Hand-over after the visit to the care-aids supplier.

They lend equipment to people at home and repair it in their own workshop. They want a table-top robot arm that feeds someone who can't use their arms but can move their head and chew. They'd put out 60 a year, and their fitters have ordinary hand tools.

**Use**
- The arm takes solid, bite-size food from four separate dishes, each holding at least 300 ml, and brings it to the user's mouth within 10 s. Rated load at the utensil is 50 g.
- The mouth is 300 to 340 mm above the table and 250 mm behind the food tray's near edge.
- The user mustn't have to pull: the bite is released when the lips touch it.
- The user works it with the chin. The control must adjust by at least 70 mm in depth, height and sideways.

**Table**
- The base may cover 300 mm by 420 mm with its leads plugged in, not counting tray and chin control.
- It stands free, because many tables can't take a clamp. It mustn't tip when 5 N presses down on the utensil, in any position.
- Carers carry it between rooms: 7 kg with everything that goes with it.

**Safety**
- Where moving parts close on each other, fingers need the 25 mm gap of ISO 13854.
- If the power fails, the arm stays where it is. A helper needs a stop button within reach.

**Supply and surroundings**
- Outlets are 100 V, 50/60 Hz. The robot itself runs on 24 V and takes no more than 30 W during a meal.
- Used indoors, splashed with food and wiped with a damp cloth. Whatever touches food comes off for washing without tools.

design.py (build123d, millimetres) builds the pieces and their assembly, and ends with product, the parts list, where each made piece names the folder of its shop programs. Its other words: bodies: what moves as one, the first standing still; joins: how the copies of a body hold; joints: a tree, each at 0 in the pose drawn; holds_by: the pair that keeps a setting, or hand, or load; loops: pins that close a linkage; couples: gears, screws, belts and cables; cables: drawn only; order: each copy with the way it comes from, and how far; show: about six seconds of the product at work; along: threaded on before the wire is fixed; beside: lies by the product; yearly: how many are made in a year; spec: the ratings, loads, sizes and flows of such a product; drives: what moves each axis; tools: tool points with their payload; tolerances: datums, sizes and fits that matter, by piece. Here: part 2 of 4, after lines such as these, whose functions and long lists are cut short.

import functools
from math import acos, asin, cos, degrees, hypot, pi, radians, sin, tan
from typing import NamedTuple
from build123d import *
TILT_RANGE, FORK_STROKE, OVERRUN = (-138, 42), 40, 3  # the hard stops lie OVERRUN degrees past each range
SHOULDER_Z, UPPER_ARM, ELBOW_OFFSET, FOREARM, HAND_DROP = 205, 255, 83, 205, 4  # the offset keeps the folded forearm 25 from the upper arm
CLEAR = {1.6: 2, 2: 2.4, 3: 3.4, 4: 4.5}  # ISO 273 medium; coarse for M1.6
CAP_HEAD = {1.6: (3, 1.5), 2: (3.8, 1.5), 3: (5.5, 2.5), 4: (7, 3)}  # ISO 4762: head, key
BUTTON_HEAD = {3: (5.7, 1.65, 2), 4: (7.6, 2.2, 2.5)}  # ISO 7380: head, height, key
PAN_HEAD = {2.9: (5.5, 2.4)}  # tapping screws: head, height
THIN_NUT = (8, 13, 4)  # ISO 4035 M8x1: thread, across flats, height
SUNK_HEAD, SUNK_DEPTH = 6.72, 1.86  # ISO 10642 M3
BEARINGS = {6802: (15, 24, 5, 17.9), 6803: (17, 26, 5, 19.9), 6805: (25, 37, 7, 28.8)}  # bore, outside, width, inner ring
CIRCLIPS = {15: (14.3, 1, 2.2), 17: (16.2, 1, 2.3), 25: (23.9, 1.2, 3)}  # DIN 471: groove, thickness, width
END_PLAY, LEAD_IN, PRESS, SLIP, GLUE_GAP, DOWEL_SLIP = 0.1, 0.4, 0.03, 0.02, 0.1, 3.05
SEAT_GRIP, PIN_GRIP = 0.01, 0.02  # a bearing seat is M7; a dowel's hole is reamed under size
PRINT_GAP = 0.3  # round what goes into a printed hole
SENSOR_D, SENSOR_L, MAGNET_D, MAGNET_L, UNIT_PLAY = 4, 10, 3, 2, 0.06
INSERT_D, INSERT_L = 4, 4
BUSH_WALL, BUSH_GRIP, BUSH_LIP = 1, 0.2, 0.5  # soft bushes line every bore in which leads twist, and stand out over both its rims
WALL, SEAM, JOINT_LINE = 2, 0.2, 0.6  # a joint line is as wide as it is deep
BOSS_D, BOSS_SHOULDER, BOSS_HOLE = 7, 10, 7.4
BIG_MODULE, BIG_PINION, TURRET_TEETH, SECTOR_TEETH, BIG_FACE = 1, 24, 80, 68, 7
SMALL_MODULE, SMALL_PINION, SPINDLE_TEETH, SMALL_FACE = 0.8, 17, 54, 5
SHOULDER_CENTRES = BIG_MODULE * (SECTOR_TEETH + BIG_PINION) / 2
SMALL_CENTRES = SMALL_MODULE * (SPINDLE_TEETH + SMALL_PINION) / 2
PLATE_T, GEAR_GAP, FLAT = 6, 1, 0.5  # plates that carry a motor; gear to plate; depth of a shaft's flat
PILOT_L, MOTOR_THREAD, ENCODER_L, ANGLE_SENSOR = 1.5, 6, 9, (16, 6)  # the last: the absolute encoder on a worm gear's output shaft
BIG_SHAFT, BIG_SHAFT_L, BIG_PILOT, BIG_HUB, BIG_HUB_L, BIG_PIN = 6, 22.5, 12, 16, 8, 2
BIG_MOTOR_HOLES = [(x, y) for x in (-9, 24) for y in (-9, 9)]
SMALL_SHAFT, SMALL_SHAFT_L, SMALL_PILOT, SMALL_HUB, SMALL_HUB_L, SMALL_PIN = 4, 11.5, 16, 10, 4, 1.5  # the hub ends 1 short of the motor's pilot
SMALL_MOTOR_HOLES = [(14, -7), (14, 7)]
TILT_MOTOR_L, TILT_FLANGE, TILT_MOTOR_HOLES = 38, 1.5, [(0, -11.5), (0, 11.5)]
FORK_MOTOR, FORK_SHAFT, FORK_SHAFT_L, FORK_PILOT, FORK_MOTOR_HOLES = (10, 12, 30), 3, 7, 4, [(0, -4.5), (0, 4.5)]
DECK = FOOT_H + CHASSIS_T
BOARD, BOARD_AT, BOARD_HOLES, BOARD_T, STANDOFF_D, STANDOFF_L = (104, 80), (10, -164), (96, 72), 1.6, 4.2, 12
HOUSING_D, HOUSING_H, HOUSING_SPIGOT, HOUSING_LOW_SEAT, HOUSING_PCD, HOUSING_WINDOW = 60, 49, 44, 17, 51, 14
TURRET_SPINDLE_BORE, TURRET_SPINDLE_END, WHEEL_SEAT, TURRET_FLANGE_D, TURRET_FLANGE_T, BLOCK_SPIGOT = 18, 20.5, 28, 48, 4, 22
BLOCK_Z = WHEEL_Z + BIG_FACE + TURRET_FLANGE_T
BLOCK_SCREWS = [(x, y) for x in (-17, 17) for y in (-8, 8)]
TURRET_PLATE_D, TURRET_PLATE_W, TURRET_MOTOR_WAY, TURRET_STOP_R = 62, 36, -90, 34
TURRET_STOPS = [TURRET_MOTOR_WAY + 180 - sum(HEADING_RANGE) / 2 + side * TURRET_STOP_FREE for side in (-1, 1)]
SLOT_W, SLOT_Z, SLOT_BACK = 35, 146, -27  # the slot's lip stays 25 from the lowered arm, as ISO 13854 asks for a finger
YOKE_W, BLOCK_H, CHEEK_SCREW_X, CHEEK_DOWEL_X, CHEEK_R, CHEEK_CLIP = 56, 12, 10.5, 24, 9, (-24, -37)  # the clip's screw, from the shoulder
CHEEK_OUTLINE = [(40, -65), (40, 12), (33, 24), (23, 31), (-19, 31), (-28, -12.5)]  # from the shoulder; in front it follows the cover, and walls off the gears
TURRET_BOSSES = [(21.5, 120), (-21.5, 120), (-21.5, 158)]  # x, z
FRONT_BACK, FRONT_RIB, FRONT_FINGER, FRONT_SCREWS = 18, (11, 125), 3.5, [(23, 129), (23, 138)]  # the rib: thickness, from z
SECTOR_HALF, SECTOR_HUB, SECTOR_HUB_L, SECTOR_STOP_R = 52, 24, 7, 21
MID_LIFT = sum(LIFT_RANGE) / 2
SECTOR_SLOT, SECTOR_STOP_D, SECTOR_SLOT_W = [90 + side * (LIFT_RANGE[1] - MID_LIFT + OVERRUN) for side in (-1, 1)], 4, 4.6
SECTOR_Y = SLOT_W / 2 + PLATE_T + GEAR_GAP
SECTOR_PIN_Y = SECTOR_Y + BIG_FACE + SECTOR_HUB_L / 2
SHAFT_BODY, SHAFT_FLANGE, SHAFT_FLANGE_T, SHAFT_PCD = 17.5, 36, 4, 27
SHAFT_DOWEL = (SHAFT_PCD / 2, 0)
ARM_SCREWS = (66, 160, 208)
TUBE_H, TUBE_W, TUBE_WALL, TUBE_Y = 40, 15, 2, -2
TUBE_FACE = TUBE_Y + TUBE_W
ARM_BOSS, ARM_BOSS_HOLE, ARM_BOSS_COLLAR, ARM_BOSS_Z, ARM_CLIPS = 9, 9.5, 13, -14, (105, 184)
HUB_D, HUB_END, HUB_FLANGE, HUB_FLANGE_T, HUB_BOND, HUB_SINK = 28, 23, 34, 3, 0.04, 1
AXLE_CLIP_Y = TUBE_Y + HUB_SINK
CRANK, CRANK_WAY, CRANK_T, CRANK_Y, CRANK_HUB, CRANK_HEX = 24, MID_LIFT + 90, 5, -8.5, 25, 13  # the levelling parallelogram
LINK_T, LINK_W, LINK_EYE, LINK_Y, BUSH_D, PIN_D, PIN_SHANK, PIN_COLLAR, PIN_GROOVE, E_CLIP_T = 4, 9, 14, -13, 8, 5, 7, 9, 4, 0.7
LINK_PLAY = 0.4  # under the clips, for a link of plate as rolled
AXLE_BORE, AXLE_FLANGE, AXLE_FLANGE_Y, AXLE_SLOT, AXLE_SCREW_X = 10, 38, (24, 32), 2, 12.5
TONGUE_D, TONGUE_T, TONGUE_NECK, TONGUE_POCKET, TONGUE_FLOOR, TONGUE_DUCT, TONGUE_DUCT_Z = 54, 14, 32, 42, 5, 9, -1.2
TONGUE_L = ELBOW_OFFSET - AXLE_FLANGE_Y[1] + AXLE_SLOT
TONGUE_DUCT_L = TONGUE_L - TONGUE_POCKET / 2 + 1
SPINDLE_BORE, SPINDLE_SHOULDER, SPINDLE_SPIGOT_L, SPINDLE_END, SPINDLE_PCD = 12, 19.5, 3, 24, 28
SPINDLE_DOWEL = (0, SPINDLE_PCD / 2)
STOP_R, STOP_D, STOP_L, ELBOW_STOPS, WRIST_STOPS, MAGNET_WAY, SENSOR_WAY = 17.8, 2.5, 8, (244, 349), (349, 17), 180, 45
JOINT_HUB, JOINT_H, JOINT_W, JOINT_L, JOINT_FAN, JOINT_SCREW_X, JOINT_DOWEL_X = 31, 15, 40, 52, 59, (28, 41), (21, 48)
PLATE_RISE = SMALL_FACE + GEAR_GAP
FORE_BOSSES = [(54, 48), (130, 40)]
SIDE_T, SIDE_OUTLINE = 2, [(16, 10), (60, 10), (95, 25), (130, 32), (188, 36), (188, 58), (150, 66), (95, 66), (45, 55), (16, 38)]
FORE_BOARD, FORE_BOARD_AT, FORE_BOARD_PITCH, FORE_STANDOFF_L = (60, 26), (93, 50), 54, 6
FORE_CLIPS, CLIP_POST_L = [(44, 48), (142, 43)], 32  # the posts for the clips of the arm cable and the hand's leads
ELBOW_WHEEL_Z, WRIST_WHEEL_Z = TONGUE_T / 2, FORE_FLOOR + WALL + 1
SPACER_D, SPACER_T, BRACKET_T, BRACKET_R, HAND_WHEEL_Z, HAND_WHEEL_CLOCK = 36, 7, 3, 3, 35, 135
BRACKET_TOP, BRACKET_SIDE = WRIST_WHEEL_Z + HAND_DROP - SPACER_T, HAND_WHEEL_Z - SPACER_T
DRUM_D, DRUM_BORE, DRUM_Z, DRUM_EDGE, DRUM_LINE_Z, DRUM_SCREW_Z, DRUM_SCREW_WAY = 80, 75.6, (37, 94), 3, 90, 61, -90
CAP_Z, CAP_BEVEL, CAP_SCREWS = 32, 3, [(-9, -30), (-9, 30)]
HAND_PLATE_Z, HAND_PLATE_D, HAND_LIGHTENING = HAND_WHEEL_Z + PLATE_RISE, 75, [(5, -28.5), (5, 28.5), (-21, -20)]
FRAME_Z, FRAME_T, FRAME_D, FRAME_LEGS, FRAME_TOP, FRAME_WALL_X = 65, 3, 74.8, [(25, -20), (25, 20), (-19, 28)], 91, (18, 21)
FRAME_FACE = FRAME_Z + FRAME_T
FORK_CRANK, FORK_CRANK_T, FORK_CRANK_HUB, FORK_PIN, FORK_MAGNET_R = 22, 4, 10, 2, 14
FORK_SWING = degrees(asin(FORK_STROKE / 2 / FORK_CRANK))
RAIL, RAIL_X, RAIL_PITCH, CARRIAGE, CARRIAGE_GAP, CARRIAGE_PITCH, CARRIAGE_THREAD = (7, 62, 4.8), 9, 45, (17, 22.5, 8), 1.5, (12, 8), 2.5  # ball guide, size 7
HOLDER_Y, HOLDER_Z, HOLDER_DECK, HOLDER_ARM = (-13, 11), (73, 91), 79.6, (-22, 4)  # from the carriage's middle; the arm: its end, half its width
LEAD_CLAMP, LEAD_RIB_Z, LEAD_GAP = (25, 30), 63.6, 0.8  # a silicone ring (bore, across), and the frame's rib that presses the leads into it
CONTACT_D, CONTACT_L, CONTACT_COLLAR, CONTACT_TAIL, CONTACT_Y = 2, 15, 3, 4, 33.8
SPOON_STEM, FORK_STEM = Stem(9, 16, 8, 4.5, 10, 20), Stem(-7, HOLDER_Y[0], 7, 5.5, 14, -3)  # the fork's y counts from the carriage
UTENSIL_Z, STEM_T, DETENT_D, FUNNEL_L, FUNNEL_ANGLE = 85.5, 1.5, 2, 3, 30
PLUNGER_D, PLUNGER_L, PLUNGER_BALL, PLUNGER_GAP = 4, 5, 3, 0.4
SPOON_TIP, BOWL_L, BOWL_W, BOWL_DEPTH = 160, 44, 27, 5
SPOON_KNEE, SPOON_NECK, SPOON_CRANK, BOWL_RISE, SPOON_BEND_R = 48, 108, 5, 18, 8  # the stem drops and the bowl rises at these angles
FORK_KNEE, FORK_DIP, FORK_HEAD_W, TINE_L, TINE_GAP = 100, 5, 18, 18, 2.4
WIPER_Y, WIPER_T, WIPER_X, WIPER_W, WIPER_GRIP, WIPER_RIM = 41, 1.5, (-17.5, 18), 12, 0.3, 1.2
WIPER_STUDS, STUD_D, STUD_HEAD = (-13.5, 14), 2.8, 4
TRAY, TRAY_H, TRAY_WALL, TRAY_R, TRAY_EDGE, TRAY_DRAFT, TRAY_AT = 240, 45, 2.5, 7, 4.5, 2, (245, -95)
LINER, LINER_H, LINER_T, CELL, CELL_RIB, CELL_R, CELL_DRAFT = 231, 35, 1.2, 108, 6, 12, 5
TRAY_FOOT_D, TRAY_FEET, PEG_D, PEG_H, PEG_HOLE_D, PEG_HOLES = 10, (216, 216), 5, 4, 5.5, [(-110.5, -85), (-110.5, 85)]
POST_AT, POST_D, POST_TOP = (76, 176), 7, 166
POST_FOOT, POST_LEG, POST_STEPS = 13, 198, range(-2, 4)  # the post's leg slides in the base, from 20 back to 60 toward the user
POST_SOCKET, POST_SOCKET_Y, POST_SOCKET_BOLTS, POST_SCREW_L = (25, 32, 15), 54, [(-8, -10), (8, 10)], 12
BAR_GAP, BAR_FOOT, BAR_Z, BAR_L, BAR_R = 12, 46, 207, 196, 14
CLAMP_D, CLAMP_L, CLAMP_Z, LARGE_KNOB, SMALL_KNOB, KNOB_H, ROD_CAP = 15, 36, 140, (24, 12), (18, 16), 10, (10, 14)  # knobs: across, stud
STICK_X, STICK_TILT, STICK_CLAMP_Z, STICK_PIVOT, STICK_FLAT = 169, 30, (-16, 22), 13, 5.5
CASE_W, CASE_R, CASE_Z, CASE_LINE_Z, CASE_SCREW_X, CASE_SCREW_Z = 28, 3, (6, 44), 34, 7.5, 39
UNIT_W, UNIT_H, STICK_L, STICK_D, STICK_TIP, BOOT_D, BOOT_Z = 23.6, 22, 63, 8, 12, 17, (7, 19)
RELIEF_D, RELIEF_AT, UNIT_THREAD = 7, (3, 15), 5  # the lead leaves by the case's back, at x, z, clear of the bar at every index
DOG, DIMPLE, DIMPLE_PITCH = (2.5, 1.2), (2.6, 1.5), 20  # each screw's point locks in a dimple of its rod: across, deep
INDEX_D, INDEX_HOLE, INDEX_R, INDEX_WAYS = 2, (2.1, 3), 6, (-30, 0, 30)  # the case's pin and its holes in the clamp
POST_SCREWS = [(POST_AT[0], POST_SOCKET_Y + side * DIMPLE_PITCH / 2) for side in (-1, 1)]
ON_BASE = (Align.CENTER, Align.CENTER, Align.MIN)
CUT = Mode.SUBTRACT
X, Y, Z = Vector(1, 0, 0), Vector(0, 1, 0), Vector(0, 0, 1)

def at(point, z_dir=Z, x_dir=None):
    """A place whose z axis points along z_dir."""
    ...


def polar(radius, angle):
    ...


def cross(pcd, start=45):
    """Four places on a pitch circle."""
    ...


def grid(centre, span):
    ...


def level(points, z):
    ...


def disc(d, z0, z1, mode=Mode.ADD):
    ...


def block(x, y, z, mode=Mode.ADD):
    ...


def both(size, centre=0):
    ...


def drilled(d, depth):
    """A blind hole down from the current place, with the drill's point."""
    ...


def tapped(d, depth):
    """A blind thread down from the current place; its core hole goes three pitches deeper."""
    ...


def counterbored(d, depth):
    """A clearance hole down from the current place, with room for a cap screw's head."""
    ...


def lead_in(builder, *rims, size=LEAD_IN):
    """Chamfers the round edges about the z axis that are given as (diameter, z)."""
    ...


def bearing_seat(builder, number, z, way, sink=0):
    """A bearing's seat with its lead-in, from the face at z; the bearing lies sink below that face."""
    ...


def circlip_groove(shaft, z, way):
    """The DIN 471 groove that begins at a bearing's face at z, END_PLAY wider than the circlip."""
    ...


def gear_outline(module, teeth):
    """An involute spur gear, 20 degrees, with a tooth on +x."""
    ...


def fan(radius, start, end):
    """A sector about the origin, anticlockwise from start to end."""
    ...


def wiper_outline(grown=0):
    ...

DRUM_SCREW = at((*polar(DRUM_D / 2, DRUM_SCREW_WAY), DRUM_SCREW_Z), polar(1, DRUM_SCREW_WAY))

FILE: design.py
def make_turret_spindle():
    """z = 0 is the underside of its flange."""
    bore, _, width, _ = BEARINGS[6805]
    shoulder, end = -BIG_FACE - GEAR_GAP, TURRET_SPINDLE_END - BLOCK_Z + TURRET_FLANGE_T
    with BuildPart() as spindle:
        disc(TURRET_FLANGE_D, 0, TURRET_FLANGE_T)
        disc(BLOCK_SPIGOT - SLIP, TURRET_FLANGE_T, TURRET_FLANGE_T + 3)
        disc(WHEEL_SEAT - SLIP, shoulder, 0)
        disc(bore, end, shoulder)
        circlip_groove(bore, shoulder - HOUSING_H + HOUSING_LOW_SEAT, -1)
        Hole(TURRET_SPINDLE_BORE / 2)
        lead_in(spindle, (bore, end), (WHEEL_SEAT - SLIP, shoulder), (BLOCK_SPIGOT - SLIP, TURRET_FLANGE_T + 3), (TURRET_SPINDLE_BORE, end), (TURRET_SPINDLE_BORE, TURRET_FLANGE_T + 3))
        with Locations(*BLOCK_SCREWS):
            Hole(CLEAR[4] / 2)
    return spindle.part


def make_turret_wheel():
    with BuildPart() as wheel:
        extrude(gear_outline(BIG_MODULE, TURRET_TEETH), BIG_FACE, dir=Z)
        Hole(WHEEL_SEAT / 2)
        lead_in(wheel, (WHEEL_SEAT, BIG_FACE))
        with Locations(*BLOCK_SCREWS):
            Hole(4 / 2)
        with Locations(*[polar(TURRET_STOP_R, way) for way in TURRET_STOPS]):
            Hole((3 - PIN_GRIP) / 2)
    return wheel.part


def pinion(module, teeth, face, hub, hub_l, bore, pin):
    """A motor pinion; a spring pin goes through its hub and the shaft."""
    with BuildPart() as gear:
        extrude(gear_outline(module, teeth), face, dir=Z)
        disc(hub, face, face + hub_l)
        Hole(bore / 2)
        lead_in(gear, (hub, face + hub_l), (bore, face + hub_l), (bore, 0), size=0.3)
        with Locations(at((0, 0, face + hub_l / 2), X)):
            Hole(pin / 2)
    return gear.part


def make_large_pinion():
    return pinion(BIG_MODULE, BIG_PINION, BIG_FACE + 1, BIG_HUB, BIG_HUB_L, BIG_SHAFT, BIG_PIN)


def make_small_pinion():
    return pinion(SMALL_MODULE, SMALL_PINION, SMALL_FACE, SMALL_HUB, SMALL_HUB_L, SMALL_SHAFT, SMALL_PIN)


# ================================================================ turret yoke and shoulder
def make_yoke_block():
    with BuildPart() as yoke:
        Box(YOKE_W, SLOT_W, BLOCK_H, align=ON_BASE)
        Hole(BLOCK_SPIGOT / 2)
        lead_in(yoke, (BLOCK_SPIGOT, BLOCK_H))
        with Locations(*level(BLOCK_SCREWS, BLOCK_H)):
            counterbored(4, BLOCK_H)
        for side in (-1, 1):
            with Locations(*[at((x, side * SLOT_W / 2, BLOCK_H / 2), side * Y) for x in both(2 * CHEEK_SCREW_X)]):
                tapped(4, 7.5)
            with Locations(*[at((x, side * SLOT_W / 2, BLOCK_H / 2), side * Y) for x in both(2 * CHEEK_DOWEL_X)]):
                drilled(3 - PIN_GRIP, 8)
    return yoke.part


CHEEK_FOOT = BLOCK_Z - SHOULDER_Z
CHEEK_SCREWS = [(x, CHEEK_FOOT + BLOCK_H / 2) for x in both(2 * CHEEK_SCREW_X)]
CHEEK_DOWELS = [(x, CHEEK_FOOT + BLOCK_H / 2) for x in both(2 * CHEEK_DOWEL_X)]
SHOULDER_MOTOR_SCREWS = [(y, -SHOULDER_CENTRES - x) for x, y in BIG_MOTOR_HOLES]
LINK_PIN = polar(CRANK, CRANK_WAY)


def cheek_plate():
    """A cheek about the shoulder axis, y up."""
    with BuildPart(mode=Mode.PRIVATE) as plate:
        with BuildSketch() as outline:
            Polygon((-YOKE_W / 2, CHEEK_FOOT), (YOKE_W / 2, CHEEK_FOOT), *CHEEK_OUTLINE, align=None)
            fillet(outline.vertices().filter_by(lambda v: v.Y > CHEEK_FOOT + 1), CHEEK_R)
        extrude(amount=PLATE_T)
        Hole(BEARINGS[6802][1] / 2 - 1.5)
        for places, d in ((CHEEK_SCREWS, CLEAR[4]), (CHEEK_DOWELS, DOWEL_SLIP), ([(x, z - SHOULDER_Z) for x, z in TURRET_BOSSES], BOSS_HOLE)):
            with Locations(*places):
                Hole(d / 2)
    return plate.part


def make_motor_cheek():
    """The cheek on the elbow's side; z = 0 is its outer face."""
    with BuildPart() as cheek:
        add(cheek_plate())
        bearing_seat(cheek, 6802, PLATE_T, -1)
        for place, d in (((0, -SHOULDER_CENTRES), BIG_PILOT), ((0, -SECTOR_STOP_R), SECTOR_STOP_D - PIN_GRIP)):
            with Locations(place):
                Hole(d / 2)
        with Locations(*[at(p, -Z) for p in level(SHOULDER_MOTOR_SCREWS, 0)]):
            counterbored(3, PLATE_T)
    return cheek.part


def make_link_cheek():
    """The cheek on the far side; z = 0 is its inner face."""
    with BuildPart() as cheek:
        add(cheek_plate())
        bearing_seat(cheek, 6802, 0, 1)
        with Locations(LINK_PIN):
            Hole(PIN_SHANK / 2)
        with Locations(*[(x, z - SHOULDER_Z) for x, z in FRONT_SCREWS]):
            Hole(CLEAR[3] / 2)
        with Locations(CHEEK_CLIP):
            Hole(3 / 2)
    return cheek.part


def make_shoulder_shaft():
    """z runs toward the elbow's side, from the middle of the turret."""
    bore, _, width, _ = BEARINGS[6802]
    inner, end = SLOT_W / 2 - END_PLAY / 2, SECTOR_Y + BIG_FACE + SECTOR_HUB_L
    with BuildPart() as shaft:
        disc(bore, -SLOT_W / 2 - width, SECTOR_Y - 0.5)
        disc(bore - SLIP, SECTOR_Y - 0.5, end)
        disc(SHAFT_BODY - SLIP, -inner, inner)
        disc(SHAFT_FLANGE, TUBE_FACE, TUBE_FACE + SHAFT_FLANGE_T - 0.5)
        lead_in(shaft, (bore, -SLOT_W / 2 - width), (bore - SLIP, end), (SHAFT_BODY - SLIP, -inner))
        with Locations(*cross(SHAFT_PCD)):
            Hole(3 / 2)
        with Locations(SHAFT_DOWEL):
            Hole((3 - PIN_GRIP) / 2)
        with Locations(at((0, 0, SECTOR_PIN_Y), polar(1, MID_LIFT))):
            Hole(3 / 2)
    return shaft.part


def sector_outline(radius):
    with BuildSketch(mode=Mode.PRIVATE) as outline:
        add(fan(radius, 90 - SECTOR_HALF, 90 + SECTOR_HALF))
        Circle(SECTOR_HUB / 2 + 2)
        fillet(outline.vertices().filter_by(lambda v: v.Y > 1 and hypot(v.X, v.Y) < SECTOR_HUB), 4)
    return outline.sketch


def make_shoulder_sector():
    """Its teeth are centred on +y, which hangs straight down in the middle of the lift."""
    with BuildPart() as sector:
        with BuildSketch():
            add(sector_outline(SHOULDER_CENTRES))
            add(gear_outline(BIG_MODULE, SECTOR_TEETH), mode=Mode.INTERSECT)
            SlotArc(Edge.make_circle(SECTOR_STOP_R, start_angle=SECTOR_SLOT[0], end_angle=SECTOR_SLOT[1]), SECTOR_SLOT_W, mode=CUT)
        extrude(amount=BIG_FACE)
        disc(SECTOR_HUB, BIG_FACE, BIG_FACE + SECTOR_HUB_L)
        Hole(BEARINGS[6802][0] / 2)
        lead_in(sector, (BEARINGS[6802][0], 0), (SECTOR_HUB, BIG_FACE + SECTOR_HUB_L))
        with Locations(at((0, 0, SECTOR_PIN_Y - SECTOR_Y), X)):
            Hole((3 - PIN_GRIP) / 2)
    return sector.part


# ================================================================ upper arm and levelling linkage
def make_upper_arm_tube():
    """Stock tube 40 x 15 x 2; z = 0 is the wall on the link's side."""
    with BuildPart() as tube:
        with BuildSketch():
            SlotCenterPoint((UPPER_ARM / 2, 0), (UPPER_ARM, 0), TUBE_H)
        extrude(amount=TUBE_W)
        block((-TUBE_H, UPPER_ARM + TUBE_H), both(TUBE_H - 2 * TUBE_WALL), (TUBE_WALL, TUBE_W - TUBE_WALL), CUT)
        Hole(SHAFT_BODY / 2)
        with Locations(*cross(SHAFT_PCD)):
            Hole(CLEAR[3] / 2)
            disc(CAP_HEAD[3][0] + 0.5, 0, TUBE_WALL, CUT)
        with Locations(SHAFT_DOWEL):
            disc(DOWEL_SLIP, TUBE_W - TUBE_WALL, TUBE_W, CUT)
        with Locations((UPPER_ARM, 0)):
            Hole(HUB_D / 2)
        with Locations(*[(x, 0) for x in ARM_CLIPS]):
            disc(3, 0, TUBE_WALL, CUT)
        with Locations(*[at((x, 0, TUBE_W / 2), Y) for x in ARM_SCREWS]):
            Hole(ARM_BOSS_HOLE / 2)
    return tube.part


def make_elbow_hub():
    """Bonded into both walls of the tube; z as on the shoulder shaft."""
    with BuildPart() as hub:
        disc(HUB_D - HUB_BOND, TUBE_Y, HUB_END)
        disc(HUB_FLANGE, TUBE_FACE, TUBE_FACE + HUB_FLANGE_T)
        Hole(BEARINGS[6802][1] / 2 - 1.5)
        bearing_seat(hub, 6802, TUBE_Y, 1, HUB_SINK)
        bearing_seat(hub, 6802, HUB_END, -1)
        lead_in(hub, (HUB_D - HUB_BOND, TUBE_Y))
    return hub.part


def make_elbow_axle():
    """Hollow for the harness; the tongue sits in the slot of its flange, and the level crank on its hexagon."""
    bore = BEARINGS[6802][0]
    back, face = AXLE_FLANGE_Y
    with BuildPart() as axle:
        disc(bore - SLIP, CRANK_Y, AXLE_CLIP_Y - 1)
        disc(bore, AXLE_CLIP_Y - 1, HUB_END)
        disc(SHAFT_BODY, HUB_END, back)
        disc(AXLE_FLANGE, back, face)
        circlip_groove(bore, AXLE_CLIP_Y, -1)
        Hole(AXLE_BORE / 2)
        lead_in(axle, (bore - SLIP, CRANK_Y), (AXLE_BORE, CRANK_Y), (AXLE_FLANGE, face))
        block(both(2 * AXLE_FLANGE), both(TONGUE_T + 0.05), (face - AXLE_SLOT, face), CUT)
        with PolarLocations(0, 6):
            block(both(bore), (CRANK_HEX / 2 - SLIP, bore), (CRANK_Y, CRANK_Y + CRANK_T), CUT)
        with Locations(*[at((x, 0, back), -Z) for x in both(2 * AXLE_SCREW_X)]):
            counterbored(3, face - back)
    return axle.part


CRANK_SCREW_WAY = 90 + CRANK_WAY  # onto the flat of the axle's hexagon that faces down
CRANK_CORNERS = [polar(CRANK_HEX / 2 / cos(radians(30)), CRANK_WAY + 60 * k) for k in range(6)]


def make_level_crank():
    with BuildPart() as crank:
        with BuildSketch():
            with BuildLine():
                lean = degrees(asin((CRANK_HUB - LINK_EYE) / 2 / CRANK))
                hub = CenterArc((0, 0), CRANK_HUB / 2, 90 - lean, 180 + 2 * lean)
                eye = CenterArc((CRANK, 0), LINK_EYE / 2, lean - 90, 180 - 2 * lean)
                Line(hub @ 1, eye @ 0)
                Line(eye @ 1, hub @ 0)
            make_face()
        extrude(amount=CRANK_T)
        with BuildSketch():
            Polygon(*CRANK_CORNERS, align=None)
        extrude(amount=CRANK_T, mode=CUT)
        with Locations((0, 0, CRANK_T - 2 * LEAD_IN)):
            Cone(CRANK_HEX / 2 - LEAD_IN, CRANK_HEX / 2 + LEAD_IN, 2 * LEAD_IN, align=ON_BASE, mode=CUT)
        with Locations((CRANK, 0)):
            Hole(PIN_SHANK / 2)
        with Locations(at((0, 0, CRANK_T / 2), polar(1, CRANK_SCREW_WAY))):
            disc(3, 0, CRANK_HUB, CUT)
    return crank.part


def make_level_link():
    with BuildPart() as link:
        with BuildSketch() as outline:
            SlotCenterPoint((UPPER_ARM / 2, 0), (UPPER_ARM, 0), LINK_W)
            with Locations((0, 0), (UPPER_ARM, 0)):
                Circle(LINK_EYE / 2)
            fillet(outline.vertices().filter_by(lambda v: abs(abs(v.Y) - LINK_W / 2) < 0.01), LINK_EYE)
        extrude(amount=LINK_T)
        with Locations((0, 0), (UPPER_ARM, 0)):
            Hole(BUSH_D / 2)
    return link.part


def link_pin(collar, shank):
    """z = 0 is the collar's face, on which the link runs."""
    groove = LINK_T + LINK_PLAY
    end = groove + E_CLIP_T + 1.3
    with BuildPart() as pin:
        disc(PIN_SHANK + PRESS, -collar - shank, -collar)
        disc(PIN_COLLAR, -collar, 0)
        disc(PIN_D - 0.03, 0, groove)
        disc(PIN_GROOVE, groove, end)
        disc(PIN_D - 0.03, groove + E_CLIP_T + 0.05, end)
        lead_in(pin, (PIN_SHANK + PRESS, -collar - shank), (PIN_D - 0.03, end), size=0.3)
    return pin.part


def make_shoulder_link_pin():
    return link_pin(SLOT_W / 2 + LINK_Y, PLATE_T)


def make_elbow_link_pin():
    return link_pin(CRANK_Y - LINK_Y - LINK_T, CRANK_T)


def make_elbow_tongue():
    """The level disc on which the forearm turns; its neck runs along -y to the elbow axle."""
    half = TONGUE_T / 2
    with BuildPart() as tongue:
        with BuildSketch() as outline:
            Circle(TONGUE_D / 2)
            Rectangle(TONGUE_NECK, TONGUE_L, align=(Align.CENTER, Align.MAX))
            fillet(outline.vertices().filter_by(lambda v: -TONGUE_L + 1 < v.Y < -1), 6)
        extrude(amount=half, both=True)
        disc(TONGUE_POCKET, -half, half - TONGUE_FLOOR, CUT)
        Hole(BEARINGS[6803][0] / 2)
        with Locations(*cross(SPINDLE_PCD)):
            Hole(CLEAR[3] / 2)
        with Locations(SPINDLE_DOWEL):
            Hole(DOWEL_SLIP / 2)
        with Locations(at((0, -TONGUE_L, TONGUE_DUCT_Z), -Y)):
            drilled(TONGUE_DUCT, TONGUE_DUCT_L)
        with Locations(*[at((x, -TONGUE_L, 0), -Y) for x in both(2 * AXLE_SCREW_X)]):
            tapped(3, 8)
    return tongue.part


# ================================================================ the joint that elbow, wrist and hand share
def make_gear_spindle():
    """Wheel and hollow spindle in one; z = 0 is the face that is screwed down, and a dowel clocks it."""
    bore = BEARINGS[6803][0]
    with BuildPart() as spindle:
        extrude(gear_outline(SMALL_MODULE, SPINDLE_TEETH), SMALL_FACE, dir=Z)
        disc(bore - SLIP, -SPINDLE_SPIGOT_L, 0)
        disc(SPINDLE_SHOULDER, SMALL_FACE, PLATE_RISE)
        disc(bore, PLATE_RISE, SPINDLE_END)
        circlip_groove(bore, PLATE_RISE + JOINT_H, 1)
        Hole(SPINDLE_BORE / 2)
        lead_in(spindle, (bore, SPINDLE_END), (bore - SLIP, -SPINDLE_SPIGOT_L), (SPINDLE_BORE, SPINDLE_END), (SPINDLE_BORE, -SPINDLE_SPIGOT_L))
        with Locations(*cross(SPINDLE_PCD)):
            Hole(3 / 2)
        with Locations(SPINDLE_DOWEL):
            Hole((3 - PIN_GRIP) / 2)
        with Locations(*[polar(STOP_R, way) for way in {*ELBOW_STOPS, *WRIST_STOPS}]):
            Hole((STOP_D - PIN_GRIP) / 2)
        with Locations((*polar(STOP_R, MAGNET_WAY), SMALL_FACE)):
            drilled(MAGNET_D + GLUE_GAP, MAGNET_L)
    return spindle.part


def joint_hub(builder):
    """The hub with its two bearing seats, and the motor's pilot hole."""
    disc(JOINT_HUB, 0, JOINT_H)
    Hole(BEARINGS[6803][1] / 2 - 1.5)
    bearing_seat(builder, 6803, 0, 1)
    bearing_seat(builder, 6803, JOINT_H, -1)
    with Locations((SMALL_CENTRES, 0)):
        Hole(SMALL_PILOT / 2)


JOINT_MOTOR_SCREWS = [(SMALL_CENTRES + x, y) for x, y in SMALL_MOTOR_HOLES]


def make_joint_plate():
    """The stop pins of the gear spindle meet the flanks of its deck."""
    flank = JOINT_W / 2 / tan(radians(JOINT_FAN))
    with BuildPart() as plate:
        with BuildSketch() as outline:
            Polygon((0, 0), (flank, -JOINT_W / 2), (JOINT_L, -JOINT_W / 2), (JOINT_L, JOINT_W / 2), (flank, JOINT_W / 2), align=None)
            Circle(JOINT_HUB / 2)
            fillet(outline.vertices().filter_by(lambda v: 1 < v.X < flank - 1), 2.2)
        extrude(amount=PLATE_T)
        joint_hub(plate)
        with Locations(*JOINT_MOTOR_SCREWS):
            Hole(CLEAR[3] / 2)
        with Locations(*[at((x, side * JOINT_W / 2, PLATE_T / 2), side * Y) for x in JOINT_SCREW_X for side in (-1, 1)]):
            tapped(3, 7)
        with Locations(*[at((x, side * JOINT_W / 2, PLATE_T / 2), side * Y) for x in JOINT_DOWEL_X for side in (-1, 1)]):
            drilled(3 - PIN_GRIP, 8)
    return plate.part


# ================================================================ forearm and wrist frames
SIDE_SCREWS, SIDE_DOWELS = ([*[(x, ELBOW_WHEEL_Z + PLATE_RISE + PLATE_T / 2) for x in xs], *[(FOREARM - x, WRIST_WHEEL_Z + PLATE_RISE + PLATE_T / 2) for x in xs]]
                            for xs in (JOINT_SCREW_X, JOINT_DOWEL_X))
FORE_BOARD_SCREWS = [(x, FORE_BOARD_AT[1]) for x in both(FORE_BOARD_PITCH, FORE_BOARD_AT[0])]

def make_forearm_side_plate():
    with BuildPart() as side:
        with BuildSketch() as outline:
            Polygon(*SIDE_OUTLINE, align=None)
            fillet(outline.vertices(), 4)
        extrude(amount=SIDE_T)
        for places, d in ((SIDE_SCREWS, CLEAR[3]), (SIDE_DOWELS, DOWEL_SLIP), (FORE_BOSSES, BOSS_HOLE), (FORE_BOARD_SCREWS + FORE_CLIPS, STANDOFF_D)):
            with Locations(*places):
                Hole(d / 2)
    return side.part


def make_forearm_board():
    with BuildPart() as board:
        with BuildSketch():
            RectangleRounded(*FORE_BOARD, 2)
        extrude(amount=BOARD_T)
        with Locations(*[(x, 0) for x in both(FORE_BOARD_PITCH)]):
            Hole(3.2 / 2)
    return board.part


def make_wrist_bracket():
    with BuildPart() as bracket:
        with BuildSketch(Plane.XZ.offset(-SPACER_D / 2)) as section:
            with Locations((BRACKET_SIDE, BRACKET_TOP)):
                Rectangle(BRACKET_SIDE, BRACKET_T, align=Align.MAX)
                Rectangle(BRACKET_T, BRACKET_TOP, align=Align.MAX)
            fillet(section.vertices().sort_by_distance((BRACKET_SIDE, BRACKET_TOP))[0], BRACKET_R + BRACKET_T)
            fillet(section.vertices().sort_by_distance((BRACKET_SIDE - BRACKET_T, BRACKET_TOP - BRACKET_T))[0], BRACKET_R)
        extrude(amount=SPACER_D)
        with Locations(*BRACKET_SEATS):
            disc(SPACER_D, -BRACKET_T, 0)
            disc(SPACER_SPIGOT + 0.2, -BRACKET_T, 0, CUT)
            with Locations(*cross(SPINDLE_PCD)):
                disc(CLEAR[3], -BRACKET_T, 0, CUT)
            with Locations(SPINDLE_DOWEL):
                disc(DOWEL_SLIP, -BRACKET_T, 0, CUT)
    return bracket.part


SPACER_SPIGOT = SPINDLE_BORE + 4
BRACKET_SEATS = [at((0, 0, BRACKET_TOP), Z, X), at((BRACKET_SIDE, 0, 0), X, -Z) * Rot(0, 0, HAND_WHEEL_CLOCK)]


def make_wrist_spacer():
    """Carries a gear spindle out through the covers; z = 0 lies on the bracket."""
    seat = BEARINGS[6803][0]
    with BuildPart() as spacer:
        disc(SPACER_D, 0, SPACER_T)
        disc(SPACER_SPIGOT, 0.5 - BRACKET_T, 0)
        Hole(SPINDLE_BORE / 2)
        disc(seat, SPACER_T - SPINDLE_SPIGOT_L - 0.5, SPACER_T, CUT)
        lead_in(spacer, (seat, SPACER_T), (SPACER_SPIGOT, 0.5 - BRACKET_T), (SPINDLE_BORE, 0.5 - BRACKET_T))
        with Locations(*cross(SPINDLE_PCD)):
            Hole(CLEAR[3] / 2)
        with Locations(SPINDLE_DOWEL):
            Hole(DOWEL_SLIP / 2)
    return spacer.part


# ================================================================ hand
TILT_MOTOR_SCREWS = [(SMALL_CENTRES + x, y) for x, y in TILT_MOTOR_HOLES]
STOP_GROOVE_W, STOP_GROOVE_DEPTH = STOP_D + 0.7, STOP_L - PLATE_RISE + 0.5
HAND_STOP_GROOVE = (HAND_WHEEL_CLOCK + WRIST_STOPS[0] - 360 - TILT_RANGE[1] - OVERRUN, HAND_WHEEL_CLOCK + WRIST_STOPS[1] - TILT_RANGE[0] + OVERRUN)


def make_hand_plate():
    with BuildPart() as plate:
        disc(HAND_PLATE_D, 0, PLATE_T)
        joint_hub(plate)
        with BuildSketch():
            SlotArc(Edge.make_circle(STOP_R, start_angle=HAND_STOP_GROOVE[0], end_angle=HAND_STOP_GROOVE[1]), STOP_GROOVE_W)
        extrude(amount=STOP_GROOVE_DEPTH, mode=CUT)
        for places, d in (([(-SMALL_CENTRES, 0)], SMALL_PILOT), (HAND_LIGHTENING, 12), (TILT_MOTOR_SCREWS, 2), (FRAME_LEGS, 3), (CAP_SCREWS, CLEAR[3]),
                          ([polar(STOP_R, SENSOR_WAY)], SENSOR_D)):
            with Locations(*places):
                Hole(d / 2)
    return plate.part


FORK_MOTOR_SCREWS = [(x - SMALL_CENTRES, y) for x, y in FORK_MOTOR_HOLES]
FORK_SENSOR = Vector(-SMALL_CENTRES, 0) + Vector(polar(FORK_MAGNET_R, -FORK_SWING))
RAIL_SCREWS, CARRIAGE_SCREWS, CARRIAGE_TOP = [(RAIL_X, y) for y in both(RAIL_PITCH)], grid((RAIL_X, 0), CARRIAGE_PITCH), FRAME_FACE + CARRIAGE[2]
SOCKET_BACK, HUB_TOP = STEM_T + PLUNGER_GAP + PLUNGER_L, HAND_PLATE_Z + JOINT_H  # from a stem's underside to the back of its plunger
CONTACTS = [(stem.x - STEM_T / 2, CONTACT_Y, UTENSIL_Z - stem.width / 2) for stem in (SPOON_STEM, FORK_STEM)]  # on each stem's straight edge


def plunger_place(stem):
    """On the stem's face, over its detent hole."""
    return at((stem.x - STEM_T, stem.detent_y, UTENSIL_Z + stem.detent[0]), -X, Z)


def stem_slot(x, start, mouth, gap, width):
    """A stem's way, with a funnel at its mouth."""
    block(both(gap, x), (start, mouth), both(width, UTENSIL_Z), CUT)
    sections = []
    for y, wider, higher in ((mouth - FUNNEL_L, 0, 0), (mouth, FUNNEL_L * tan(radians(FUNNEL_ANGLE)), PRINT_GAP)):
        with BuildSketch(Plane((x, y, UTENSIL_Z), X, Y), mode=Mode.PRIVATE) as section:
            Rectangle(gap + 2 * wider, width + 2 * higher)
        sections.append(section.sketch)
    loft(sections, mode=CUT)


def utensil_socket(stem, mouth):
    """A keyed slot, and the seat of the ball plunger that presses the stem onto its floor."""
    gap = STEM_T + PRINT_GAP
    stem_slot(stem.x - gap / 2, stem.heel + stem.tongue_l - PRINT_GAP / 2, mouth, gap, stem.width + PRINT_GAP)
    block((stem.x - gap, stem.x), (stem.heel - 1, mouth), both(stem.tongue_w + PRINT_GAP, UTENSIL_Z + stem.detent[0]), CUT)
    with Locations(plunger_place(stem)):
        disc(PLUNGER_D + PRINT_GAP, 0, SOCKET_BACK, CUT)


def make_gripper_frame():
    """The spoon's socket stands over the front end of the rail; the carriage stops against the walls at its ends. The front wall carries both contacts, and backs the fork against a knock."""
    reach, rail_side, back = (FORK_STROKE + CARRIAGE[1]) / 2 + PRINT_GAP, RAIL_X + RAIL[0] / 2, SPOON_STEM.x - SOCKET_BACK
    with BuildPart() as frame:
        disc(LEAD_CLAMP[1], LEAD_RIB_Z, FRAME_Z)
        Hole(LEAD_CLAMP[0] / 2)
        disc(FRAME_D, FRAME_Z, FRAME_FACE)
        with Locations(*FRAME_LEGS):
            disc(BOSS_D, HAND_PLATE_Z + PLATE_T, FRAME_Z)
        block((rail_side, rail_side + 2), both(RAIL[1]), (FRAME_FACE, FRAME_FACE + CARRIAGE_GAP - 0.5))
        block((back, FRAME_WALL_X[0]), (-FRAME_D, -reach), (FRAME_FACE, CARRIAGE_TOP - 0.5))
        block((FORK_STEM.x - SOCKET_BACK, FRAME_WALL_X[1]), (reach, FRAME_D), (FRAME_FACE, FRAME_TOP))
        block(FRAME_WALL_X, (SPOON_STEM.heel, FRAME_D), (FRAME_FACE, FRAME_TOP))
        block((back, FRAME_WALL_X[1]), (SPOON_STEM.heel, FRAME_D), (HOLDER_DECK + PRINT_GAP, FRAME_TOP))
        with Locations(Rot(0, 0, DRUM_SCREW_WAY)):
            block(both(BOSS_SHOULDER + 4, FRAME_D / 2), both(2 * INSERT_D), (DRUM_SCREW_Z - INSERT_D, FRAME_Z))
        disc(FRAME_D, 0, FRAME_TOP, Mode.INTERSECT)
        with Locations(DRUM_SCREW):
            disc(INSERT_D, -10, 0, CUT)
        with Locations((SMALL_CENTRES, 0)):
            Hole(SMALL_PILOT / 2 + 1.5)
            block((-3, FRAME_D), (-SMALL_PILOT + 0.5, SMALL_PILOT / 2 + 1), (FRAME_Z, FRAME_FACE), CUT)
        for places, d in ((FRAME_LEGS + RAIL_SCREWS, CLEAR[3]), ([(-SMALL_CENTRES, 0)], FORK_PILOT + PRINT_GAP), ([FORK_SENSOR], SENSOR_D + PRINT_GAP)):
            with Locations(*places):
                disc(d, 0, FRAME_FACE, CUT)
        with Locations(*level(FORK_MOTOR_SCREWS, FRAME_FACE)):
            counterbored(1.6, FRAME_T)
        utensil_socket(SPOON_STEM, FRAME_D / 2)
        stem_slot(FORK_STEM.x - STEM_T / 2, reach, FRAME_D / 2, STEM_T + 2 * PRINT_GAP, FORK_STEM.width + 2 * PRINT_GAP)
        with Locations(*CONTACTS):
            disc(CONTACT_D + PRINT_GAP, -CONTACT_L, 0, CUT)
            disc(CONTACT_COLLAR + PRINT_GAP, -CONTACT_L - FRAME_T, -CONTACT_L, CUT)
    return frame.part


def make_lead_clamp():
    """Stands on the hand plate's hub and grips each of the hand's leads, so that their twist stays in the spindles."""
    with BuildPart() as clamp:
        disc(LEAD_CLAMP[1], 0, LEAD_RIB_Z - LEAD_GAP - HUB_TOP)
        Hole(LEAD_CLAMP[0] / 2)
    return clamp.part


def make_fork_holder():
    """Screwed onto the carriage, whose middle is y = 0, so the fork only slides along its stem. The crank's pin runs in the greased slot across its underside."""
    (end, half), side = HOLDER_ARM, RAIL_X - CARRIAGE[0] / 2 - PRINT_GAP
    with BuildPart() as holder:
        block((FORK_STEM.x - SOCKET_BACK, side), HOLDER_Y, HOLDER_Z)
        block((end, side), (-half, half), (HOLDER_Z[0], HOLDER_DECK))
        block((side, RAIL_X + CARRIAGE[0] / 2), (-HOLDER_Y[1], HOLDER_Y[1]), (CARRIAGE_TOP, HOLDER_DECK))
        block((end + WALL / 2, FORK_CRANK - SMALL_CENTRES + FORK_PIN / 2 + 0.5), both(FORK_PIN + PRINT_GAP), (HOLDER_Z[0], HOLDER_Z[0] + 4.5), CUT)
        with Locations(*level(CARRIAGE_SCREWS, HOLDER_DECK)):
            counterbored(2, HOLDER_DECK - CARRIAGE_TOP)
        utensil_socket(FORK_STEM, HOLDER_Y[1])
    return holder.part


def make_fork_crank():
    with BuildPart() as crank:
        with BuildSketch() as outline:
            SlotCenterPoint((FORK_CRANK / 2, 0), (FORK_CRANK, 0), 3 * FORK_PIN)
            Circle(FORK_CRANK_HUB / 2)
            fillet(outline.vertices().filter_by(lambda v: 1 < v.X < FORK_CRANK / 2 and abs(v.Y) > 1), 3)
        extrude(amount=FORK_CRANK_T)
        for x, d in ((0, FORK_SHAFT), (FORK_MAGNET_R, MAGNET_D + GLUE_GAP), (FORK_CRANK, FORK_PIN)):
            with Locations((x, 0)):
                Hole(d / 2)
        with Locations(at((0, 0, FORK_CRANK_T / 2), -X)):
            disc(2, 0, FORK_CRANK_HUB, CUT)
    return crank.part


def make_wiper():
    """Buttoned onto the outside of the drum, and washed with the utensils. It seals round both stems, and wipes the fork's as it goes in; x and y lie as x and z of the hand."""
    with BuildPart() as wiper:
        extrude(wiper_outline(), WIPER_T)
        for stem in (SPOON_STEM, FORK_STEM):
            block(both(STEM_T - WIPER_GRIP, stem.x - STEM_T / 2), both(stem.width - WIPER_GRIP), (0, WIPER_T), CUT)
        with Locations(*[(x, 0) for x in WIPER_STUDS]):
            Hole(STUD_D / 2)
    return wiper.part


# ================================================================ spoon and fork: x across, y toward the tip, z = 0 the stem's underside
def stem_outline(stem, end):
    with BuildSketch(mode=Mode.PRIVATE) as outline:
        with Locations((0, stem.heel + stem.tongue_l)):
            Rectangle(stem.width, end - stem.heel - stem.tongue_l, align=(Align.CENTER, Align.MIN))
        with Locations((stem.detent[0], stem.heel)):
            Rectangle(stem.tongue_w, stem.tongue_l, align=(Align.CENTER, Align.MIN))
        chamfer(outline.vertices().group_by(Axis.Y)[0], 0.6)
        with Locations(stem.detent):
            Circle(DETENT_D / 2, mode=CUT)
    return outline.sketch


BOWL_Y = SPOON_TIP - BOWL_L / 2
BOWL_R = ((BOWL_W / 2 + 1) ** 2 + BOWL_DEPTH ** 2) / (2 * BOWL_DEPTH)
SPOON_DROP, BOWL_SLOPE = (SPOON_NECK - SPOON_KNEE) * tan(radians(SPOON_CRANK)), tan(radians(BOWL_RISE))
BOWL = Pos(0, BOWL_Y, STEM_T - SPOON_DROP + (BOWL_Y - SPOON_NECK) * BOWL_SLOPE) * Rot(BOWL_RISE, 0, 0)  # the middle of its rim


def spoon_form(thickness):
    """All that lies above the spoon's face, or with its thickness all above its back."""
    start, end, rim = SPOON_STEM.heel - BOWL_W, SPOON_TIP + BOWL_W, Plane(BOWL).offset(-thickness)
    with BuildPart() as form:
        with BuildSketch(Plane.YZ) as side:
            Polygon((start, STEM_T), (SPOON_KNEE, STEM_T), (SPOON_NECK, STEM_T - SPOON_DROP), (end, STEM_T - SPOON_DROP + (end - SPOON_NECK) * BOWL_SLOPE),
                    (end, 3 * BOWL_R), (start, 3 * BOWL_R), align=None)
            fillet(side.vertices().filter_by_position(Axis.X, SPOON_STEM.heel, SPOON_TIP), SPOON_BEND_R)
            if thickness:
                offset(amount=thickness, kind=Kind.INTERSECTION)
        extrude(amount=1.5 * BOWL_W, both=True)
        centre = Plane(BOWL).offset(BOWL_R - BOWL_DEPTH)
        with BuildSketch(centre):
            SlotCenterToCenter(BOWL_L - BOWL_W, 2 * (BOWL_R + thickness), rotation=90)
            split(bisect_by=Plane.YZ)
        revolve(axis=Axis(centre.origin, centre.y_dir))
        fillet([e for e in form.edges(Select.LAST) if abs(rim.to_local_coords(e @ 0.5).Z) < 0.01 and abs((e @ 0.5).X) < BOWL_W], 4 * STEM_T - thickness)
    return form.part


def spoon_outline():
    with BuildSketch(mode=Mode.PRIVATE) as outline:
        add(stem_outline(SPOON_STEM, BOWL_Y))
        with Locations((0, BOWL_Y)):
            Ellipse(BOWL_W / 2, BOWL_L / 2)
        fillet(outline.vertices().filter_by(lambda v: SPOON_NECK < v.Y < BOWL_Y - 1), SPOON_STEM.width)
    return outline.sketch


def make_spoon():
    """The stem drops away from the fork, and the bowl rises until its tip lies in the line along which the tines slide."""
    with BuildPart() as spoon:
        extrude(spoon_outline(), SPOON_DROP + 2 * BOWL_DEPTH, both=True)
        add(spoon_form(STEM_T), mode=Mode.INTERSECT)
        add(spoon_form(0), mode=CUT)
    return spoon.part


FORK_TIP = SPOON_TIP - FORK_STROKE / 2 - 1
FORK_BEND_R = 2 * STEM_T


def make_fork():
    """Slides over the mouthful until its tines meet the spoon's tip. Both hardened stems are springs, which pinch with 0.3 N for each millimetre that the food spreads them."""
    tine = (FORK_HEAD_W - 2 * TINE_GAP) / 3
    hinge = Axis((0, FORK_KNEE, -FORK_BEND_R), X)
    with BuildPart() as head:
        with BuildSketch() as outline:
            with Locations((0, FORK_KNEE)):
                Rectangle(FORK_STEM.width, FORK_TIP - TINE_L - FORK_KNEE, align=(Align.CENTER, Align.MIN))
            with Locations((0, FORK_TIP - TINE_L)):
                Circle(FORK_HEAD_W / 2)
                Rectangle(FORK_HEAD_W, TINE_L - tine / 2, align=(Align.CENTER, Align.MIN))
            with Locations(*[(k * (tine + TINE_GAP), FORK_TIP - tine / 2) for k in (-1, 0, 1)]):
                Circle(tine / 2)
            with Locations(*[(k * (tine + TINE_GAP) / 2, FORK_TIP) for k in (-1, 1)]):
                SlotOverall(2 * TINE_L, TINE_GAP, rotation=90, mode=CUT)
        extrude(amount=STEM_T)
    with BuildPart() as fork:
        extrude(stem_outline(FORK_STEM, FORK_KNEE), STEM_T)
        revolve(fork.faces().sort_by(Axis.Y)[-1], Axis(hinge.position, -X), FORK_DIP)
        add(head.part.rotate(hinge, -FORK_DIP))
    return fork.part


# ================================================================ tray
def tray_form(inset, top=TRAY_H):
    """The tray as one solid, or with an inset the room inside it."""
    half = TRAY / 2 - inset + (top - TRAY_H) * tan(radians(TRAY_DRAFT))
    with BuildPart() as form:
        with BuildSketch(Plane.XY.offset(top)):
            RectangleRounded(2 * half, 2 * half, half - TRAY / 2 + TRAY_R)
        extrude(amount=inset - top, taper=TRAY_DRAFT)
        fillet(form.edges().group_by(Axis.Z)[0], TRAY_EDGE - inset)
    return form.part


def make_tray():
    with BuildPart() as tray:
        add(tray_form(0))
        add(tray_form(TRAY_WALL), mode=CUT)
        with Locations(*PEG_HOLES):
            disc(PEG_HOLE_D, 0, TRAY_WALL, CUT)
    return tray.part


def liner_form(thickness):
    """All that lies above the liner's face, or with its thickness all above its back."""
    top = LINER_H - thickness
    with BuildPart() as form:
        block(both(TRAY + 20), both(TRAY + 20), (top, TRAY_H))
        with BuildSketch(Plane.XY.offset(top)), GridLocations(CELL + CELL_RIB, CELL + CELL_RIB, 2, 2):
            RectangleRounded(CELL + 2 * thickness, CELL + 2 * thickness, CELL_R + thickness)
        extrude(amount=LINER_T - LINER_H, taper=CELL_DRAFT)
        fillet(form.edges().group_by(Axis.Z)[0], CELL_R / 2 + thickness)
        fillet([e for e in form.edges().filter_by_position(Axis.Z, top - 0.01, top + 0.01) if max(abs(e.center().X), abs(e.center().Y)) < TRAY / 2], 2.2 - thickness)
    return form.part


def make_tray_liner():
    with BuildPart() as liner:
        with BuildSketch():
            Rectangle(LINER, LINER)
        extrude(amount=LINER_H + 1)
        add(liner_form(LINER_T), mode=Mode.INTERSECT)
        add(liner_form(0), mode=CUT)
    return liner.part


# ================================================================ joystick bracket and case
POST_DIMPLES = [*[at((-POST_D / 2, 0, CLAMP_Z - POST_FOOT - k * DIMPLE_PITCH), -X) for k in range(3)],
                *[at((0, POST_SCREWS[0][1] - POST_AT[1] - k * DIMPLE_PITCH, POST_D / 2)) for k in POST_STEPS]]
BAR_DIMPLES = [*[at((POST_D / 2, 0, CLAMP_Z - BAR_FOOT + k * DIMPLE_PITCH), X) for k in range(-3, 3)],
               *[Pos(STICK_X - POST_AT[0] - BAR_GAP + k * DIMPLE_PITCH, 0, BAR_Z - BAR_FOOT) * Rot(180 - STICK_TILT, 0, 0) * Pos(0, 0, POST_D / 2) for k in range(-1, 5)]]
INDEX_HOLES = [at((STICK_FLAT, INDEX_R * sin(radians(way)), STICK_PIVOT + INDEX_R * cos(radians(way))), X) for way in INDEX_WAYS]
CASE_OUTLET = at((RELIEF_AT[0], CASE_W / 2, RELIEF_AT[1]), Y)


def make_post_socket():
    """The post's leg slides through it, and two set screws lock in its dimples."""
    _, length, height = POST_SOCKET
    with BuildPart() as socket_:
        Box(*POST_SOCKET, align=ON_BASE)
        with Locations(at((0, length / 2, POST_FOOT - DECK), Y)):
            CounterSinkHole((POST_D + 0.1) / 2, (POST_D + 0.1) / 2 + LEAD_IN, counter_sink_angle=90)
        with GridLocations(0, DIMPLE_PITCH, 1, 2):
            disc(4, POST_FOOT - DECK, height, CUT)
        with Locations(*[at(place, -Z) for place in level(POST_SOCKET_BOLTS, 0)]):
            tapped(4, 8)
    return socket_.part


def make_post():
    """z = 0 is the middle of its leg."""
    with BuildPart() as post:
        with BuildLine(Plane.YZ):
            FilletPolyline((0, POST_TOP - POST_FOOT), (0, 0), (-POST_LEG, 0), radius=BAR_R)
        with BuildSketch(Plane.XY.offset(POST_TOP - POST_FOOT)):
            Circle(POST_D / 2)
        sweep()
        with Locations(*POST_DIMPLES):
            drilled(*DIMPLE)
    return post.part


def make_joystick_bar():
    with BuildPart() as bar:
        with BuildLine(Plane.XZ):
            FilletPolyline((0, 0), (0, BAR_Z - BAR_FOOT), (BAR_L, BAR_Z - BAR_FOOT), radius=BAR_R)
        with BuildSketch():
            Circle(POST_D / 2)
        sweep()
        with Locations(*BAR_DIMPLES):
            drilled(*DIMPLE)
    return bar.part


def make_rod_clamp():
    """A thumb screw in each end bears on one of the two rods."""
    with BuildPart() as clamp:
        disc(CLAMP_D, *both(CLAMP_L))
        lead_in(clamp, (CLAMP_D, -CLAMP_L / 2), (CLAMP_D, CLAMP_L / 2))
        with Locations(*[at((0, 0, z), X) for z in both(BAR_GAP)]):
            Hole((POST_D + 0.1) / 2)
        disc(4, BAR_GAP / 2, CLAMP_L / 2, CUT)
        disc(4, -CLAMP_L / 2, -BAR_GAP / 2, CUT)
    return clamp.part


def make_joystick_clamp():
    """Slides on the bar; the case is drawn against its flat, with its pin in one of three holes."""
    with BuildPart() as clamp:
        disc(CLAMP_D, *STICK_CLAMP_Z)
        lead_in(clamp, *[(CLAMP_D, z) for z in STICK_CLAMP_Z])
        with Locations(at((0, 0, 0), X)):
            Hole((POST_D + 0.1) / 2)
        with Locations(at((0, 0, STICK_PIVOT), X)):
            Hole(CLEAR[4] / 2)
        disc(4, STICK_CLAMP_Z[0], 0, CUT)
        for side in (-1, 1):
            block(both(4, side * (STICK_FLAT + 2)), both(CLAMP_D), (CASE_Z[0] - 0.5, STICK_CLAMP_Z[1]), CUT)
        with Locations(*INDEX_HOLES):
            drilled(*INDEX_HOLE)
    return clamp.part


def make_joystick_case():
    with BuildPart() as case:
        block(both(CASE_W), both(CASE_W), CASE_Z)
        fillet(case.edges().filter_by(Axis.Z), CASE_R)
        fillet(case.edges().group_by(Axis.Z)[0], 2)
        with BuildSketch(Plane.XY.offset(CASE_LINE_Z)):  # a joint line under the band that carries the screws
            Rectangle(2 * CASE_W, 2 * CASE_W)
            RectangleRounded(CASE_W - 2 * JOINT_LINE, CASE_W - 2 * JOINT_LINE, CASE_R - JOINT_LINE, mode=CUT)
        extrude(amount=JOINT_LINE, mode=CUT)
        block(both(UNIT_W + 0.4), both(UNIT_W + 0.4), (CASE_Z[1] - UNIT_H, CASE_Z[1]), CUT)
        block((-CASE_W / 2 + 9, UNIT_W / 2), both(UNIT_W - 2), (CASE_Z[0] + WALL, CASE_Z[1]), CUT)
        with Locations(at((-CASE_W / 2, 0, STICK_PIVOT), -X)):
            disc(INSERT_D + 1, -10, 0, CUT)
        with Locations(at((-CASE_W / 2, 0, STICK_PIVOT + INDEX_R), -X)):
            disc(INDEX_D + PRINT_GAP, -6, 0, CUT)
        with Locations(CASE_OUTLET):
            disc(RELIEF_D, -2 * WALL, 0, CUT)
        with Locations(*[at((x, -CASE_W / 2, CASE_SCREW_Z), -Y) for x in both(2 * CASE_SCREW_X)]):
            disc(CLEAR[2], -2 * WALL, 0, CUT)
    return case.part


# ================================================================ standard parts
def hex_socket(key, top, depth):
    with BuildSketch(Plane.XY.offset(top), mode=Mode.PRIVATE) as section:
        RegularPolygon(key / 2, 6, major_radius=False)
    return extrude(section.sketch, -depth, mode=Mode.PRIVATE)


@functools.cache
def cap_screw(d, length):  # ISO 4762
    with BuildPart() as screw:
        disc(CAP_HEAD[d][0], 0, d)
        disc(d, -length, 0)
        add(hex_socket(CAP_HEAD[d][1], d, d / 2), mode=CUT)
    return screw.part


@functools.cache
def button_screw(d, length):  # ISO 7380
    head, height, key = BUTTON_HEAD[d]
    with BuildPart() as screw:
        disc(head, 0, height)
        fillet(screw.edges().sort_by(Axis.Z)[-1], 0.8 * height)
        disc(d, -length, 0)
        add(hex_socket(key, height, 0.6 * height), mode=CUT)
    return screw.part


def sunk_screw(length):  # ISO 10642 M3
    with BuildPart() as screw:
        Cone(3 / 2, SUNK_HEAD / 2, SUNK_DEPTH, align=(Align.CENTER, Align.CENTER, Align.MAX))
        disc(3, -length, 0)
        add(hex_socket(2, 0, 1.1), mode=CUT)
    return screw.part


@functools.cache
def set_screw(d, length):  # ISO 4026
    with BuildPart() as screw:
        disc(d, -length, 0)
        lead_in(screw, (d, -length), size=0.12 * d)
        add(hex_socket(d / 2, 0, 0.4 * length), mode=CUT)
    return screw.part


def dog_screw(length):  # ISO 4028 M4, with the short point
    with BuildPart() as screw:
        disc(4, -length, 0)
        disc(DOG[0], -length - DOG[1], -length)
        add(hex_socket(2, 0, 2.5), mode=CUT)
    return screw.part


@functools.cache
def tapping_screw(d, length):
    head, height = PAN_HEAD[d]
    with BuildPart() as screw:
        disc(head, 0, height)
        fillet(screw.edges().sort_by(Axis.Z)[-1], height / 2)
        disc(d, 0.8 * d - length, 0)
        with Locations((0, 0, -length)):
            Cone(0.1 * d, d / 2, 0.8 * d, align=ON_BASE)
        with Locations((0, 0, height), Location((0, 0, height), 90)):
            Box(head / 2, d / 5, height, mode=CUT)
    return screw.part


@functools.cache
def dowel(d, length):  # ISO 2338, and the hardened ISO 8734
    with BuildPart() as pin:
        disc(d, 0, length)
        lead_in(pin, (d, 0), (d, length), size=d / 10)
    return pin.part


@functools.cache
def sleeve(bore, outside, z0, z1):
    """A bearing ring, bush, standoff or insert; without a bore, a magnet or foot."""
    with BuildPart() as ring:
        disc(outside, z0, z1)
        if bore:
            disc(bore, z0, z1, CUT)
    return ring.part


def cable_bush(bore, z0, z1):
    """Lines a bore that runs from z0 to z1."""
    return sleeve(bore - 2 * BUSH_WALL, bore + BUSH_GRIP, z0 - BUSH_LIP, z1 + BUSH_LIP)


def o_ring(bore, cord):
    with BuildPart() as ring:
        Torus((bore + cord) / 2, cord / 2)
    return ring.part


def inner_ring(number):
    bore, _, width, ring = BEARINGS[number]
    return sleeve(bore, ring, 0, width)


def outer_ring(number):
    _, outside, width, ring = BEARINGS[number]
    return sleeve(ring + 0.2, outside, 0, width)


@functools.cache
def circlip(shaft):  # DIN 471
    groove, thickness, width = CIRCLIPS[shaft]
    with BuildPart() as clip:
        disc(groove + 2 * width, 0, thickness)
        disc(groove, 0, thickness, CUT)
        block((0, shaft), both(1.5), (0, thickness), CUT)
    return clip.part


def e_clip():  # DIN 6799, 4
    with BuildPart() as clip:
        disc(9, 0, E_CLIP_T)
        disc(PIN_GROOVE, 0, E_CLIP_T, CUT)
        block((0, 9), both(3.3), (0, E_CLIP_T), CUT)
    return clip.part


def thin_nut():  # ISO 4035
    d, flats, height = THIN_NUT
    with BuildPart() as nut:
        add(hex_socket(flats, height, height))
        Hole(d / 2)
    return nut.part


# ================================================================ bought units
def gearmotor_face(shaft, pilot, holes, thread=3, depth=MOTOR_THREAD):
    """z = 0 is a gearmotor's face: its pilot, the bore of its shaft, and its tapped holes."""
    disc(pilot - SLIP, -PILOT_L, 0)
    disc(shaft + UNIT_PLAY, -PILOT_L, MOTOR_THREAD, CUT)
    if holes:
        with Locations(*holes):
            disc(thread, 0, depth, CUT)


def worm_gearmotor(box, nose, can, length, shaft, pilot, holes):
    with BuildPart() as motor:
        block((-nose, box[0] - nose), both(box[1]), (0, box[2]))
        fillet(motor.edges().filter_by(Axis.Z), 3)
        disc(ANGLE_SENSOR[0], box[2], box[2] + ANGLE_SENSOR[1])
        with Locations(at((0, 0, can / 2 + 0.2), X)):
            disc(can, box[0] - nose, length - ENCODER_L)
            disc(can - 2, length - ENCODER_L, length)
        gearmotor_face(shaft, pilot, holes)
    return motor.part


def tilt_gearmotor():
    with BuildPart() as motor:
        with BuildSketch():
            SlotCenterPoint((0, 0), TILT_MOTOR_HOLES[1], 6)
        extrude(amount=TILT_FLANGE)
        disc(SMALL_PILOT, 0, TILT_MOTOR_L - ENCODER_L)
        disc(SMALL_PILOT - 2, 0, TILT_MOTOR_L)
        gearmotor_face(SMALL_SHAFT, SMALL_PILOT, TILT_MOTOR_HOLES, CLEAR[2], TILT_FLANGE)
    return motor.part


def fork_gearmotor():
    with BuildPart() as motor:
        Box(*FORK_MOTOR, align=ON_BASE)
        fillet(motor.edges().filter_by(Axis.Z), 1)
        gearmotor_face(FORK_SHAFT, FORK_PILOT, FORK_MOTOR_HOLES, 1.6, 2.5)
    return motor.part


@functools.cache
def motor_shaft(d, length, pin=0, pin_z=0):
    """With a cross hole for a pin, or else with a flat."""
    with BuildPart() as shaft:
        disc(d, -length, MOTOR_THREAD - UNIT_PLAY)
        lead_in(shaft, (d, -length), size=0.3)
        if pin:
            with Locations(at((0, 0, pin_z), X)):
                Hole(pin / 2)
        else:
            block((d / 2 - FLAT, d), both(d), (-length, -PILOT_L - 0.5), CUT)
    return shaft.part


def home_sensor():
    """z = 0 is its sensing face."""
    return sleeve(0, SENSOR_D, 0, SENSOR_L)


def ball_plunger():
    """z = 0 is the face of the stem, in whose hole the ball sits."""
    with BuildPart() as plunger:
        disc(PLUNGER_D, PLUNGER_GAP, PLUNGER_GAP + PLUNGER_L)
        with Locations((0, 0, PLUNGER_BALL / 2 * cos(asin(DETENT_D / PLUNGER_BALL)))):
            Sphere(PLUNGER_BALL / 2 - 0.01)
    return plunger.part
